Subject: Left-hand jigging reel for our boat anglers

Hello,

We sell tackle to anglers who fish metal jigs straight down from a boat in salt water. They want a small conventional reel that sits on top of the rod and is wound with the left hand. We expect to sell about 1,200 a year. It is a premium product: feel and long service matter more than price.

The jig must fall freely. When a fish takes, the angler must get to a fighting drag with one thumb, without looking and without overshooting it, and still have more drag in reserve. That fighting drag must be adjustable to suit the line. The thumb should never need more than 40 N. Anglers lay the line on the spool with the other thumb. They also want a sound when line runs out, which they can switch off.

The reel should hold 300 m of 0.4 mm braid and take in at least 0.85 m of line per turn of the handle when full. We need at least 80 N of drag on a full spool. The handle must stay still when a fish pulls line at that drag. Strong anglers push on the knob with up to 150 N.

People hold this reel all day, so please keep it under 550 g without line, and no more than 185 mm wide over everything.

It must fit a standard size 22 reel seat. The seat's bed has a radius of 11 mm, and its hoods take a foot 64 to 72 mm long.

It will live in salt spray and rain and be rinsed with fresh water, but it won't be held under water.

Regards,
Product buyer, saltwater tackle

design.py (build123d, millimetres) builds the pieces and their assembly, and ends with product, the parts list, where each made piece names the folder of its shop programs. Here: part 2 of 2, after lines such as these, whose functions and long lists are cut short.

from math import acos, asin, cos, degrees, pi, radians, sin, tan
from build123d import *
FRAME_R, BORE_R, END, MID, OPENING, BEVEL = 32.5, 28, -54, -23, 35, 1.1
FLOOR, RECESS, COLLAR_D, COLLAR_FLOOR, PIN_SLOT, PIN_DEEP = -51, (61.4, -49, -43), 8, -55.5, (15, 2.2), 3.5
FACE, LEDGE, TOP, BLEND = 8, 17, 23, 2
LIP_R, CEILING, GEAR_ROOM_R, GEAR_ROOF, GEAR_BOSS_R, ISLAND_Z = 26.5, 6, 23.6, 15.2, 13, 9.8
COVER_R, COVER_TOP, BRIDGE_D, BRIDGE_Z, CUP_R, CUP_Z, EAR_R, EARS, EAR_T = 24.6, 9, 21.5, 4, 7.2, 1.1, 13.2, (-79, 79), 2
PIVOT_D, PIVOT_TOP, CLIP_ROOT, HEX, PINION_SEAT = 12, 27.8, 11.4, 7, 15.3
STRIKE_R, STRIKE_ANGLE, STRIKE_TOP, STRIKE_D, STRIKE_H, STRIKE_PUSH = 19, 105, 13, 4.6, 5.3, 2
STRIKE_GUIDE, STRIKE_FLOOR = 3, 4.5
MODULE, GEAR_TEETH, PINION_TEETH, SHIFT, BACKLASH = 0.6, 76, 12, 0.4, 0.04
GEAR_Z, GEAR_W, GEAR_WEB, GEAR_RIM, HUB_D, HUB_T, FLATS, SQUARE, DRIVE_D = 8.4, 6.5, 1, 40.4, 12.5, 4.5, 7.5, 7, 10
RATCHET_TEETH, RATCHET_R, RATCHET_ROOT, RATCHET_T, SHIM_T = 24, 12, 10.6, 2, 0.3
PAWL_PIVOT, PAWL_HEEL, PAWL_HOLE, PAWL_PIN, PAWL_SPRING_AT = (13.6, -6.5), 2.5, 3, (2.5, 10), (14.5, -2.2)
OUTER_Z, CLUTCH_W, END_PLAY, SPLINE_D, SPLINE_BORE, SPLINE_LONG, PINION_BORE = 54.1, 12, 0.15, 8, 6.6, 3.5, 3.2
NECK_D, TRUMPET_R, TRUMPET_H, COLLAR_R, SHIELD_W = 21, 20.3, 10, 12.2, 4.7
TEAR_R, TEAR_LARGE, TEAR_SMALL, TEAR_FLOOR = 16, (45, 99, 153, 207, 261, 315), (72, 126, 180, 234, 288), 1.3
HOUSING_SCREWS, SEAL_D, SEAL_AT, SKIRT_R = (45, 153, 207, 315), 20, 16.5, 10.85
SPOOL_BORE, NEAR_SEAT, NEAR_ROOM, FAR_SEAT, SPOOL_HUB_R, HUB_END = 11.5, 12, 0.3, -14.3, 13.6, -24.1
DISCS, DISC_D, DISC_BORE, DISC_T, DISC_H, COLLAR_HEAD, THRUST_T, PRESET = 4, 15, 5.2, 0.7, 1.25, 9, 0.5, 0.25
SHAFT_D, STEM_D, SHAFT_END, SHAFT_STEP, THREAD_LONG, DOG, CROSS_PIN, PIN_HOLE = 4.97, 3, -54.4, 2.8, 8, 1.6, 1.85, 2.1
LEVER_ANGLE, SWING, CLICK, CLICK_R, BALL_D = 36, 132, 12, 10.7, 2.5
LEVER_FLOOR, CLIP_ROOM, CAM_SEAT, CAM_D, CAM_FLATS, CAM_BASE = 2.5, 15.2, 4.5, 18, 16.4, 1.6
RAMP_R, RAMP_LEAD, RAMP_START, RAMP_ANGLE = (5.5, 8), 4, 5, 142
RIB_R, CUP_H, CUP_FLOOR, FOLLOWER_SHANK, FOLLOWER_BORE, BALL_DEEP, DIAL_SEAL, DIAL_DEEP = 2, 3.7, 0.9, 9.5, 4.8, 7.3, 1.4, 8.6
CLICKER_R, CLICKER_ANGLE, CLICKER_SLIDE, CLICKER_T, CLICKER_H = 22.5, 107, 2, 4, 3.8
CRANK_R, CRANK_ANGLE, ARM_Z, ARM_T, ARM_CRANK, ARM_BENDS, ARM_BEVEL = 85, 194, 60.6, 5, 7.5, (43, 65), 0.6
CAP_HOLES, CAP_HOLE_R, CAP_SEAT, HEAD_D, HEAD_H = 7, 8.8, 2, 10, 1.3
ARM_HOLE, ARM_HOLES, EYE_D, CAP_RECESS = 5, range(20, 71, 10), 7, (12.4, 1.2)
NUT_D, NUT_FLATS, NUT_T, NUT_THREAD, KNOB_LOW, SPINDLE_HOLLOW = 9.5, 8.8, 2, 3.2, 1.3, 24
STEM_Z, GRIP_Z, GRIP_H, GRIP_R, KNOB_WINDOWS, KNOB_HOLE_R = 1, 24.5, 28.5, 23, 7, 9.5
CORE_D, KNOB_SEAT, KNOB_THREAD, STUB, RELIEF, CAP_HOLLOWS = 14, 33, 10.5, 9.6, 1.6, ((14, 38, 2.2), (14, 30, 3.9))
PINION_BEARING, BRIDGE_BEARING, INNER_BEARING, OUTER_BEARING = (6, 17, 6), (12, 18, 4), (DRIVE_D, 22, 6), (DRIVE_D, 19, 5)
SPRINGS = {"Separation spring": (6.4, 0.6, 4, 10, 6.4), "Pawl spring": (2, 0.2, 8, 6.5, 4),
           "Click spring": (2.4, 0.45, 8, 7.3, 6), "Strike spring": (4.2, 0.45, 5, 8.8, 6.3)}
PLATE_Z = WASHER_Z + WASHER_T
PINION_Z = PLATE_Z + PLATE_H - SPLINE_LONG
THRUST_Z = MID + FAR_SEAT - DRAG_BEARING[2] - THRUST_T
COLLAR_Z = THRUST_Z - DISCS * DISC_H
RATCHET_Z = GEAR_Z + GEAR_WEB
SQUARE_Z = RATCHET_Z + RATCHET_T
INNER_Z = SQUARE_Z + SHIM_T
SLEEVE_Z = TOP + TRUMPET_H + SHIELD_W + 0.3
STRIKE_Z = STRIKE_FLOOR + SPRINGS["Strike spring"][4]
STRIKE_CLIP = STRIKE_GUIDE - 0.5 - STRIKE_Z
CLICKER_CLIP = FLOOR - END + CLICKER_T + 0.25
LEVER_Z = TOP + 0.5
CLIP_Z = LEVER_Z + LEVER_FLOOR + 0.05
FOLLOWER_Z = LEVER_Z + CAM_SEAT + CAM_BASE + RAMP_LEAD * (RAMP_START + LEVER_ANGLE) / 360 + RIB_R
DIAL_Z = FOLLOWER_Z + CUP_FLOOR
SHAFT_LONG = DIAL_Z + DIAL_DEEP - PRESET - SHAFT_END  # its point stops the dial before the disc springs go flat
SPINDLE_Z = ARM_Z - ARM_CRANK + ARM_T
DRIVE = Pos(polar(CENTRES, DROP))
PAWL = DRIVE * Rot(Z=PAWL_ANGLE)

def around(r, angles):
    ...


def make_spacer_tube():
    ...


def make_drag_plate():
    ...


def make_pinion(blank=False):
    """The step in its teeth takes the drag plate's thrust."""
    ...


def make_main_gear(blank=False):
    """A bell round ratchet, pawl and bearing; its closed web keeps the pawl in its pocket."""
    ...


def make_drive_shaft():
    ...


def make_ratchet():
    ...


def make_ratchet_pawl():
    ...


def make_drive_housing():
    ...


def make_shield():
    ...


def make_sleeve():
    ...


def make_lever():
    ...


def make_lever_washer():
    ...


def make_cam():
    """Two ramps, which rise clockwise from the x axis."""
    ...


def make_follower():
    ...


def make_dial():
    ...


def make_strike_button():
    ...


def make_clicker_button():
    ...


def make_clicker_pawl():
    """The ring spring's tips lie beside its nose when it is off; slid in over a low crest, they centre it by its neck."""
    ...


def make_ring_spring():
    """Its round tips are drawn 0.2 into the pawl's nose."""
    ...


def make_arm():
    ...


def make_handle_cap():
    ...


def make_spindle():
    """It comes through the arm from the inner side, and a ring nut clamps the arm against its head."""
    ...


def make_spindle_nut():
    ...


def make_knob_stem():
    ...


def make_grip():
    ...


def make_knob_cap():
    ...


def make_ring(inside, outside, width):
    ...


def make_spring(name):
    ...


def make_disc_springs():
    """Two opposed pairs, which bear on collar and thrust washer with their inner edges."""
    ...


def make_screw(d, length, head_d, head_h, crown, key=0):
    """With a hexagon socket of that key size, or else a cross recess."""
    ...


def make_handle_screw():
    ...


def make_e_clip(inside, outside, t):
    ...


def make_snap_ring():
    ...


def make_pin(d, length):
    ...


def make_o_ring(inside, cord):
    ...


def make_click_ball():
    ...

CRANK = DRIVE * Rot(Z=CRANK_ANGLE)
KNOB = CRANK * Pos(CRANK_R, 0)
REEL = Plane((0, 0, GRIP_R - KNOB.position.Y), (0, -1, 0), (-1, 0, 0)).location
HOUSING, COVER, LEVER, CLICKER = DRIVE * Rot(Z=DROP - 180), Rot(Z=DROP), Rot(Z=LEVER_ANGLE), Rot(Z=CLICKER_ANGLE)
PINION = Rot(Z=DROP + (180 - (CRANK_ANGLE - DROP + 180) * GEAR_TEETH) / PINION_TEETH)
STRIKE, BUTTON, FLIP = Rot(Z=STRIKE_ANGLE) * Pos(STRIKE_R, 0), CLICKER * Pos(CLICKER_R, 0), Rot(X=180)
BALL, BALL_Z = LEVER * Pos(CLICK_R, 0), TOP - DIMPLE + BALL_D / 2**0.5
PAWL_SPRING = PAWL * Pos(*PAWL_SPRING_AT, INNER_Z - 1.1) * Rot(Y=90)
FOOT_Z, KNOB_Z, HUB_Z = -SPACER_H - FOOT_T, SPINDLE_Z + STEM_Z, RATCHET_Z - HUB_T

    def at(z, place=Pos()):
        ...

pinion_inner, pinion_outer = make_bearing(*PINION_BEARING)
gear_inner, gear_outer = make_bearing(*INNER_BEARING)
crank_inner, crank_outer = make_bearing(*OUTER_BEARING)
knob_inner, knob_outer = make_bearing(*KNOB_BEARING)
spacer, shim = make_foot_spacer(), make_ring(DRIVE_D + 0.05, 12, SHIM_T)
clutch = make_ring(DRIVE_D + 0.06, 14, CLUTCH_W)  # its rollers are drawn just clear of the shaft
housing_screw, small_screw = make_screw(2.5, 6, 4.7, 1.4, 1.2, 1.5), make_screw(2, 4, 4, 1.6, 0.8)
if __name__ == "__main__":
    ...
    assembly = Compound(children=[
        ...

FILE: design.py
        at(COLLAR_Z) * make_disc_springs(),  # Disc springs-1
        at(THRUST_Z) * make_ring(5, 8, THRUST_T),  # Thrust washer-1
        at(MID + FAR_SEAT) * make_spacer_tube(),  # Spacer tube-1
        at(MID + NEAR_SEAT + 4) * make_spring("Separation spring"),  # Separation spring-1
        at(PLATE_Z, PINION) * make_drag_plate(),  # Drag plate-1
        at(PINION_Z, PINION) * make_pinion(),  # Pinion-1
        at(PINION_SEAT) * pinion_inner,  # Pinion bearing inner-1
        at(PINION_SEAT) * pinion_outer,  # Pinion bearing outer-1
        at(TOP, HOUSING) * make_drive_housing(),  # Drive housing-1
        *[at(TOP + TEAR_FLOOR, HOUSING * p) * housing_screw for p in around(TEAR_R, HOUSING_SCREWS)],  # Housing screw
        *[at(CEILING - EAR_T, COVER * p) * FLIP * housing_screw for p in around(EAR_R, EARS)],  # Housing screw
        at(TOP + TRUMPET_H, DRIVE) * make_shield(),  # Shield-1
        at(TOP + SEAL_AT, DRIVE) * make_o_ring(SEAL_D, 1),  # Sleeve seal-1
        *[at(OUTER_Z - k * (CLUTCH_W + 0.1), DRIVE) * clutch for k in (3, 2, 1)],  # Roller clutch
        at(INNER_Z, DRIVE) * gear_inner,  # Gear bearing inner-1
        at(INNER_Z, DRIVE) * gear_outer,  # Gear bearing outer-1
        at(OUTER_Z, DRIVE) * crank_inner,  # Crank bearing inner-1
        at(OUTER_Z, DRIVE) * crank_outer,  # Crank bearing outer-1
        *[at(z, DRIVE) * shim for z in (SQUARE_Z, OUTER_Z + OUTER_BEARING[2])],  # Shim
        at(SQUARE_Z, CRANK) * make_drive_shaft(),  # Drive shaft-1
        at(GEAR_Z, CRANK) * make_main_gear(),  # Main gear-1
        at(RATCHET_Z, CRANK) * make_ratchet(),  # Ratchet-1
        at(HUB_Z - 1, CRANK) * make_ring(4.3, 12, 1),  # Gear washer-1
        at(HUB_Z - 1, CRANK) * FLIP * make_screw(4, 8, 7.6, 2.2, 1.9, 2.5),  # Gear screw-1
        at(INNER_Z - RATCHET_T - 0.1, PAWL * Pos(PAWL_PIVOT)) * make_ratchet_pawl(),  # Ratchet pawl-1
        at(ISLAND_Z, PAWL * Pos(PAWL_PIVOT)) * make_pin(*PAWL_PIN),  # Pawl pin-1
        at(0, PAWL_SPRING) * make_spring("Pawl spring"),  # Pawl spring-1
        at(TOP) * make_lever_washer(),  # Lever washer-1
        at(LEVER_Z, LEVER) * make_lever(),  # Lever-1
        at(CLIP_Z) * make_snap_ring(),  # Lever clip-1
        at(BALL_Z, BALL) * make_click_ball(),  # Click ball-1
        at(LEVER_Z + BALL_DEEP - SPRINGS["Click spring"][4], BALL) * make_spring("Click spring"),  # Click spring-1
        at(LEVER_Z + CAM_SEAT, LEVER * Rot(Z=RAMP_START)) * make_cam(),  # Cam-1
        at(FOLLOWER_Z) * make_follower(),  # Follower-1
        at(DIAL_Z) * make_dial(),  # Dial-1
        at(DIAL_Z + DIAL_SEAL) * make_o_ring(10, 1),  # Dial ring-1
        at(STRIKE_Z, STRIKE) * make_strike_button(),  # Strike button-1
        at(STRIKE_FLOOR, STRIKE) * make_spring("Strike spring"),  # Strike spring-1
        at(STRIKE_Z + STRIKE_CLIP, STRIKE) * make_e_clip(1.9, 4.5, 0.5),  # Strike clip-1
        at(END, BUTTON) * make_clicker_button(),  # Clicker button-1
        at(FLOOR + 0.05, BUTTON) * make_clicker_pawl(),  # Clicker pawl-1
        at(END + CLICKER_CLIP, BUTTON) * Rot(Z=90) * make_e_clip(2.3, 6, 0.6),  # Clicker clip-1
        at(FLOOR, CLICKER) * make_ring_spring(),  # Ring spring-1
        at(SLEEVE_Z, CRANK) * make_sleeve(),  # Sleeve-1
        at(ARM_Z, CRANK) * make_arm(),  # Arm-1
        at(ARM_Z + ARM_T, CRANK) * make_ring(4.3, 12, 1),  # Handle washer-1
        at(ARM_Z + ARM_T + 1, CRANK) * make_handle_screw(),  # Handle screw-1
        at(ARM_Z + ARM_T, CRANK) * make_handle_cap(),  # Handle cap-1
        at(ARM_Z + ARM_T + CAP_SEAT, CRANK * Pos(CAP_HOLE_R, 0)) * make_screw(2, 6, 4, 1.6, 0.8),  # Lock screw-1
        at(SPINDLE_Z, KNOB) * make_spindle(),  # Spindle-1
        at(SPINDLE_Z, KNOB) * make_spindle_nut(),  # Spindle nut-1
        *[at(z, KNOB) * knob_inner for z in (KNOB_Z + KNOB_LOW, KNOB_Z + KNOB_SEAT)],  # Knob bearing inner
        *[at(z, KNOB) * knob_outer for z in (KNOB_Z + KNOB_LOW, KNOB_Z + KNOB_SEAT)],  # Knob bearing outer
        at(KNOB_Z + KNOB_SEAT + 3.05, KNOB) * make_ring(3.2, 7, 0.5),  # Knob washer-1
        at(KNOB_Z + KNOB_SEAT + 3.55, KNOB) * make_screw(3, 6, 5.6, 2.4, 1.2),  # Knob screw-1

        at(KNOB_Z, KNOB) * make_knob_stem(),  # Knob stem-1
        at(KNOB_Z + GRIP_Z, KNOB) * make_grip(),  # Grip-1
        at(KNOB_Z + GRIP_Z + GRIP_H, KNOB) * make_knob_cap(),  # Knob cap-1
    ])

    def point(place, *xyz):
        return list((REEL * place * Pos(*xyz)).position)

    def heading(place, *xyz):
        return list(Vector(point(place, *xyz)) - Vector(point(place, 0, 0, 0)))

    def copies(name, *numbers):
        return [f"{name}-{n}" for n in numbers]

    def ones(*names):
        return [f"{name}-1" for name in names]

    def made(material, finish, *names, **more):
        return {n: {"folder": n.lower().replace(" ", "_"), "material": material, "finish": finish, **more} for n in names}

    def thread(male, d, pitch, end, length):
        return [{"male": male, "d": d, "pitch": pitch, "from": [0, 0, end - length], "to": [0, 0, end]}]

    def bought(what, *names, **more):
        return {n: {"bought": what, "finish": "stainless steel", **more} for n in names}

    def rings(name, what, grams):
        return {**bought(what, f"{name} bearing inner", grams=0.3 * grams), **bought(what, f"{name} bearing outer", grams=0.7 * grams)}

    def joint(name, kind, on, place=Pos(), axis=None, **more):
        return {"name": name, "type": kind, "on": on, "moves": name, "at": point(place, 0, 0, 0), "axis": axis or OUT, **more}

    def spring(name, place, z, first, second):
        return {"copy": f"{name}-1", "from": [first, point(place, 0, 0, z)], "to": [second, point(place, 0, 0, z + SPRINGS[name][4])]}

    def put(way, *names, travel=60):
        return {"put": [n if n[-1].isdigit() or n[0] == "@" else f"{n}-1" for n in names], "from": way, "travel": travel}

    def bearing(way, name, n):
        return put(way, f"{name} bearing inner-{n}", f"{name} bearing outer-{n}")

    OUT, IN, DOWN = [-1, 0, 0], [1, 0, 0], [0, 0, -1]
    ALUMINIUM, BLACK = "aluminium 6061-T6", "#1b1b1d anodised aluminium"
    GAP, LIFT = RAMP_LEAD * LEVER_ANGLE / 360, RAMP_LEAD * (SWING - LEVER_ANGLE) / 360
    SLACK = SHAFT_END + CROSS_PIN - 1 - (FLOOR - PIN_DEEP)  # the cross pin's room in its slot
    product = {
        "name": "Lever drag jigging reel",
        "yearly": 1200,
        "pieces": {
            **made(ALUMINIUM, BLACK, "Frame", "Side plate", "Gear cover", "Shield", "Sleeve", "Arm", "Handle cap", "Strike button"),
            **made(ALUMINIUM, BLACK, "Knob stem", threads=thread(False, 12, 1, GRIP_Z + GRIP_H, KNOB_THREAD)),
            **made(ALUMINIUM, BLACK, "Knob cap", threads=thread(True, 12, 1, -RELIEF, STUB - RELIEF)),
            **made(ALUMINIUM, "#6e6e72 anodised aluminium", "Spool", "Lever", "Drive housing"),
            **made(ALUMINIUM, "aluminium", "Spacer tube"),
            **made(ALUMINIUM, "aluminium", "Dial", threads=thread(False, STEM_D, 0.5, DIAL_DEEP - 1, DIAL_DEEP - 1)),
            **made("stainless steel 303", "stainless steel", "Foot spacer", "Shaft collar", "Clicker button"),
            **made("stainless steel 420", "stainless steel", "Spool shaft", threads=thread(True, STEM_D, 0.5, SHAFT_LONG - DOG, THREAD_LONG)),
            **made("stainless steel 420", "stainless steel", "Drive shaft"),
            **made("stainless steel 420", "stainless steel", "Drag plate", "Pinion", "Main gear", "Ratchet", "Ratchet pawl", "Cam", "Follower", "Clicker pawl"),
            **made("stainless steel 420", "stainless steel", "Spindle", threads=thread(True, EYE_D, 0.5, STEM_Z + KNOB_LOW, NUT_THREAD)),
            **made("stainless steel 303", "stainless steel", "Spindle nut", threads=thread(False, EYE_D, 0.5, NUT_T, NUT_T)),
            **made("stainless spring steel 301", "stainless steel", "Foot", "Click wheel", *SPRINGS),
            **made("stainless spring steel 301", "stainless steel", "Ring spring", flexible=True),
            **made("PTFE", "black plastic", "Lever washer"),
            **made("foam", "#1c1c1c foam", "Grip"),  # EVA
            # All bearings are stainless, with shields
            **rings("Spool", "BEARING 695", 2), **rings("Gear", "BEARING 6900", 9), **rings("Crank", "BEARING 6800", 5),
            **rings("Drag", "BEARING 635, 5 x 19 x 6", 7.6), **rings("Plate", "BEARING MR105, 5 x 10 x 4", 1.2),
            **rings("Pinion", "BEARING 606, 6 x 17 x 6", 5.8), **rings("Bridge", "BEARING 6701, 12 x 18 x 4", 2.8),
            **rings("Knob", "BEARING MR106, 6 x 10 x 3", 0.7),
            **bought("one-way roller clutch HF1012, 10 x 14 x 12", "Roller clutch", grams=4),
            **bought("woven carbon fibre drag washer 50 x 13.5 x 1, three holes", "Friction washer", finish="black plastic", grams=2.4),
            **bought("four opposed stainless disc springs 15 x 5.2 x 0.7, 1.25 high", "Disc springs", material="stainless spring steel 301"),  # drawn as one
            **bought("stainless shim washer 10 x 12 x 0.3", "Shim"), **bought("stainless shim washer 5 x 8 x 0.5", "Thrust washer"),
            # Screws, spindle nut and knob cap go in with medium thread locker, which is no join here
            **bought("ISO4762 M2.5x8", "Rim screw"), **bought("ISO7380 M2.5x6", "Housing screw"), **bought("ISO7380 M4x8", "Gear screw"),
            **bought("ISO7045 M3x10", "Foot screw"), **bought("ISO7045 M3x6", "Knob screw"), **bought("ISO4017 M4x8", "Handle screw"),
            **bought("ISO7045 M2x4", "Small screw"), **bought("ISO7045 M2x6", "Lock screw"),
            **bought("ISO7089 M3", "Knob washer"), **bought("large washer ISO 7093 M4, 4.3 x 12 x 1", "Gear washer", "Handle washer"),
            **bought("ISO2338 2x14", "Cross pin"), **bought("ISO2338 2.5x10", "Pawl pin"), **bought("BALL 2.5", "Click ball"),
            **bought("DIN6799 1.9", "Strike clip"), **bought("DIN6799 2.3", "Clicker clip"),
            **bought("snap ring SW 12 for shafts, 11.4 x 14 x 1", "Lever clip", flexible=True),
            **bought("ORING 20x1", "Sleeve seal", finish="black rubber", material="rubber NBR"),
            **bought("ORING 10x1", "Dial ring", finish="black rubber", material="rubber NBR"),
        },
        "bodies": {
            "frame": ones("Frame"),
            "crank": [*ones("Drive shaft", "Main gear", "Ratchet", "Gear screw", "Sleeve", "Arm", "Handle screw", "Handle cap", "Lock screw",
                            "Spindle", "Spindle nut", "Knob washer", "Knob screw", "Gear washer", "Handle washer", "Gear bearing inner", "Crank bearing inner"),
                      *copies("Shim", 1, 2), *copies("Knob bearing inner", 1, 2)],
            "knob": [*ones("Knob stem", "Grip", "Knob cap"), *copies("Knob bearing outer", 1, 2)],
            "pinion": ones("Pinion", "Drag plate", "Pinion bearing inner", "Bridge bearing inner", "Plate bearing outer"),
            "pawl": ones("Ratchet pawl"), "lever": ones("Lever", "Cam"), "ball": ones("Click ball"),
            "lift": ones("Follower"), "shaft": ones("Spool shaft", "Shaft collar", "Cross pin"), "preset": ones("Dial", "Dial ring"),
            "carrier": ones("Spacer tube", "Thrust washer", "Drag bearing inner", "Spool bearing inner"),
            "spool": [*ones("Spool", "Friction washer", "Click wheel", "Drag bearing outer", "Spool bearing outer"), *copies("Small screw", *range(1, 7))],
            "strike": ones("Strike button", "Strike clip"), "clicker": ones("Clicker button", "Clicker clip"), "tongue": ones("Clicker pawl"),
        },
        "joins": [[a, b, "press"] for a, b in (
            ("Shield-1", "Drive housing-1"), ("Cross pin-1", "Shaft collar-1"), ("Pawl pin-1", "Side plate-1"), ("Bridge bearing outer-1", "Gear cover-1"),
            ("Roller clutch-1", "Drive housing-1"), ("Roller clutch-2", "Drive housing-1"), ("Roller clutch-3", "Drive housing-1"),
            ("Gear bearing outer-1", "Side plate-1"), ("Crank bearing outer-1", "Drive housing-1"),
            ("Drag bearing outer-1", "Spool-1"), ("Spool bearing outer-1", "Spool-1"), ("Plate bearing outer-1", "Drag plate-1"),
            ("Knob bearing outer-1", "Knob stem-1"), ("Knob bearing outer-2", "Knob stem-1"), ("Pinion bearing outer-1", "Side plate-1"))]
        + [["Grip-1", "Knob stem-1", "glue"], ["Lever clip-1", "Side plate-1", "snap"],
           ["Strike clip-1", "Strike button-1", "snap"], ["Clicker clip-1", "Clicker button-1", "snap"]],
        "joints": [
            joint("crank", "hinge", "frame", DRIVE, holds_by="hand"),  # forward only: clutches and pawl lock it backward
            joint("knob", "hinge", "crank", KNOB),
            joint("pinion", "hinge", "frame"),
            joint("pawl", "hinge", "frame", PAWL * Pos(PAWL_PIVOT), range=[-15, 1]),
            # The strike button is pressed only to go past strike. The ball is a detent; under drag the cam's friction holds the lever
            joint("lever", "hinge", "frame", range=[-LEVER_ANGLE, SWING - LEVER_ANGLE], after={"strike": -STRIKE_PUSH}, holds_by=ones("Click ball", "Side plate")),
            joint("ball", "slide", "lever", BALL, range=[0, 0.45]),
            joint("lift", "slide", "frame", range=[-GAP, LIFT]),
            joint("shaft", "slide", "frame", range=[-SLACK, LIFT + PRESET]),
            joint("preset", "screw", "shaft", pitch=0.5, range=[-720 * PRESET, 720 * (DIAL_DEEP - PRESET + 0.1)], comes_out=True, holds_by=ones("Dial ring", "Follower")),
            joint("carrier", "slide", "shaft", range=[-LIFT - PRESET, 0]),
            joint("spool", "hinge", "carrier"),
            joint("strike", "slide", "frame", STRIKE, range=[-STRIKE_PUSH, 0]),
            joint("clicker", "slide", "frame", BUTTON, heading(BUTTON, -1, 0, 0), range=[0, CLICKER_SLIDE], holds_by=ones("Ring spring", "Clicker pawl")),
            joint("tongue", "hinge", "clicker", BUTTON, range=[-25, 25], holds_by=ones("Ring spring", "Clicker pawl")),
        ],
        "stops": [*[{"joint": "lever", "at": a, "between": ones("Lever", "Side plate")} for a in (-LEVER_ANGLE, SWING - LEVER_ANGLE)],
                  {"joint": "strike", "at": -STRIKE_PUSH, "between": ones("Strike button", "Side plate")},
                  {"joint": "preset", "at": -720 * PRESET, "between": ones("Dial", "Spool shaft")}],
        "couples": [{"follows": "pinion", "drive": "crank", "ratio": -GEAR_TEETH / PINION_TEETH, "between": ones("Pinion", "Main gear")},
                    # A face clutch on one axis, which is open at free and slips at the set drag
                    {"follows": "spool", "drive": "pinion", "ratio": 1, "friction": True, "between": ones("Friction washer", "Drag plate")}],
        "followers": [{"joint": "pawl", "between": ones("Ratchet pawl", "Ratchet"), "toward": 1},
                      {"joint": "ball", "between": ones("Click ball", "Side plate"), "toward": -1},
                      {"joint": "lift", "between": ones("Follower", "Cam"), "toward": -1},
                      {"joint": "shaft", "between": ones("Dial", "Follower"), "toward": -1},
                      {"joint": "carrier", "between": ones("Friction washer", "Drag plate"), "toward": 1}],
        "bends": [ones("Ring spring", "Clicker pawl")],
        "springs": [spring("Separation spring", Pos(), MID + NEAR_SEAT + 4, "carrier", "frame"),
                    spring("Pawl spring", PAWL_SPRING, 0, "pawl", "frame"),
                    spring("Click spring", BALL, LEVER_Z + BALL_DEEP - SPRINGS["Click spring"][4], "ball", "lever"),
                    spring("Strike spring", STRIKE, STRIKE_FLOOR, "frame", "strike"),
                    {"copy": "Disc springs-1", "from": ["shaft", point(Pos(), 0, 0, COLLAR_Z)], "to": ["carrier", point(Pos(), 0, 0, THRUST_Z)]}],
        "order": [
            {"put": ["Frame-1"]}, put(IN, "Clicker button"), put(OUT, "Clicker pawl"), put(heading(BUTTON, 0, -1, 0), "Clicker clip", travel=5),
            put(OUT, "Ring spring"), put(OUT, *copies("Small screw", 7, 8)),
            put(DOWN, *copies("Foot spacer", 1, 2, 3, 4)), put(DOWN, "Foot"), put(DOWN, *copies("Foot screw", 1, 2, 3, 4)),
            {"group": "spool", "steps": [
                {"put": ["Spool-1"]}, bearing(IN, "Drag", 1), put(OUT, "Spacer tube"), bearing(OUT, "Spool", 1),
                put(OUT, "Friction washer"), put(OUT, *copies("Small screw", 1, 2, 3)), put(IN, "Click wheel"), put(IN, *copies("Small screw", 4, 5, 6))]},
            {"group": "shaft", "steps": [{"put": ["Spool shaft-1"]}, put(IN, "Shaft collar"), put([0, -1, 0], "Cross pin"),
                                         put(OUT, "Disc springs", travel=100), put(OUT, "Thrust washer", travel=100)]},
            put(OUT, "@shaft"), put(OUT, "@spool", travel=100), put(OUT, "Separation spring"),
            {"group": "plate", "steps": [{"put": ["Drag plate-1"]}, bearing(IN, "Plate", 1)]},
            {"group": "cover", "steps": [{"put": ["Gear cover-1"]}, bearing(OUT, "Bridge", 1)]},
            {"group": "housing", "steps": [
                {"put": ["Drive housing-1"]}, put(OUT, "Roller clutch-1"), put(OUT, "Roller clutch-2"), put(OUT, "Roller clutch-3"), bearing(OUT, "Crank", 1),
                put(OUT, "Shield"), put(OUT, "Sleeve seal")]},
            {"group": "side", "steps": [
                {"put": ["Side plate-1"]}, put(IN, "Pawl pin"), bearing(IN, "Pinion", 1),
                put(OUT, "Strike spring"), put(OUT, "Strike button"), put(heading(STRIKE, -1, 0, 0), "Strike clip", travel=5),
                put(OUT, "@housing"), put(OUT, *copies("Housing screw", 1, 2, 3, 4)), bearing(IN, "Gear", 1),
                put(IN, "Drive shaft", travel=80), put(IN, "Shim-1"), put(IN, "Ratchet"), put(IN, "Ratchet pawl"), put(IN, "Pawl spring"),
                put(IN, "Pinion"), put(IN, "Main gear"), put(IN, "Gear washer"), put(IN, "Gear screw"),
                put(IN, "@cover"), put(IN, *copies("Housing screw", 5, 6)), put(IN, "@plate")]},
            put(OUT, "@side"), put(OUT, *copies("Rim screw", 1, 2, 3, 4)),
            {"group": "lever", "steps": [{"put": ["Lever-1"]}, put(IN, "Click spring"), put(IN, "Click ball")]},
            put(OUT, "Lever washer"), put(OUT, "@lever"), put(OUT, "Lever clip"), put(OUT, "Cam"), put(OUT, "Follower"),
            {"group": "dial", "steps": [{"put": ["Dial-1"]}, put(IN, "Dial ring")]}, put(OUT, "@dial"),
            {"group": "knob", "steps": [{"put": ["Knob stem-1"]}, bearing(IN, "Knob", 1), bearing(OUT, "Knob", 2), put(OUT, "Grip")]},
            {"group": "handle", "steps": [
                {"put": ["Arm-1"]}, put(IN, "Spindle"), put(OUT, "Spindle nut"), put(OUT, "@knob"),
                put(OUT, "Knob washer"), put(OUT, "Knob screw"), put(OUT, "Knob cap")]},
            put(OUT, "Shim-2"), put(OUT, "Sleeve"), put(OUT, "@handle"), put(OUT, "Handle washer"), put(OUT, "Handle screw"), put(OUT, "Handle cap"), put(OUT, "Lock screw"),
        ],
        "show": [{"move": {"lever": -LEVER_ANGLE}, "seconds": 0.6}, {"move": {"lever": 40}, "seconds": 0.8}, {"move": {"strike": -STRIKE_PUSH}, "seconds": 0.3},
                 {"move": {"lever": SWING - LEVER_ANGLE}, "seconds": 0.6}, {"move": {"strike": 0}, "seconds": 0.2},
                 {"move": {"crank": 720}, "seconds": 3.5, "steady": True}],
        "spec": {"grams": 500, "size": [178, None, None],
                 "work": [{"drive": "lever", "by": "finger", "out": "lift", "travel": 1.3, "newtons": 440}],
                 "loads": [{"on": "Spool-1", "newtons": 90, "way": [0, 1, 0], "at": point(Pos(), 0, 0, MID)},  # full drag
                           {"joint": "crank", "newton_metres": 14.3},  # full drag at a line radius of 25, through the gears
                           {"on": "Knob stem-1", "newtons": 150, "way": heading(KNOB, 0, 1, 0), "at": point(KNOB, 0, 0, KNOB_Z + 41)},
                           {"joint": "lever", "newtons": 100}]},
        "stands": False,
        "mounted": ["Foot-1"],
    }
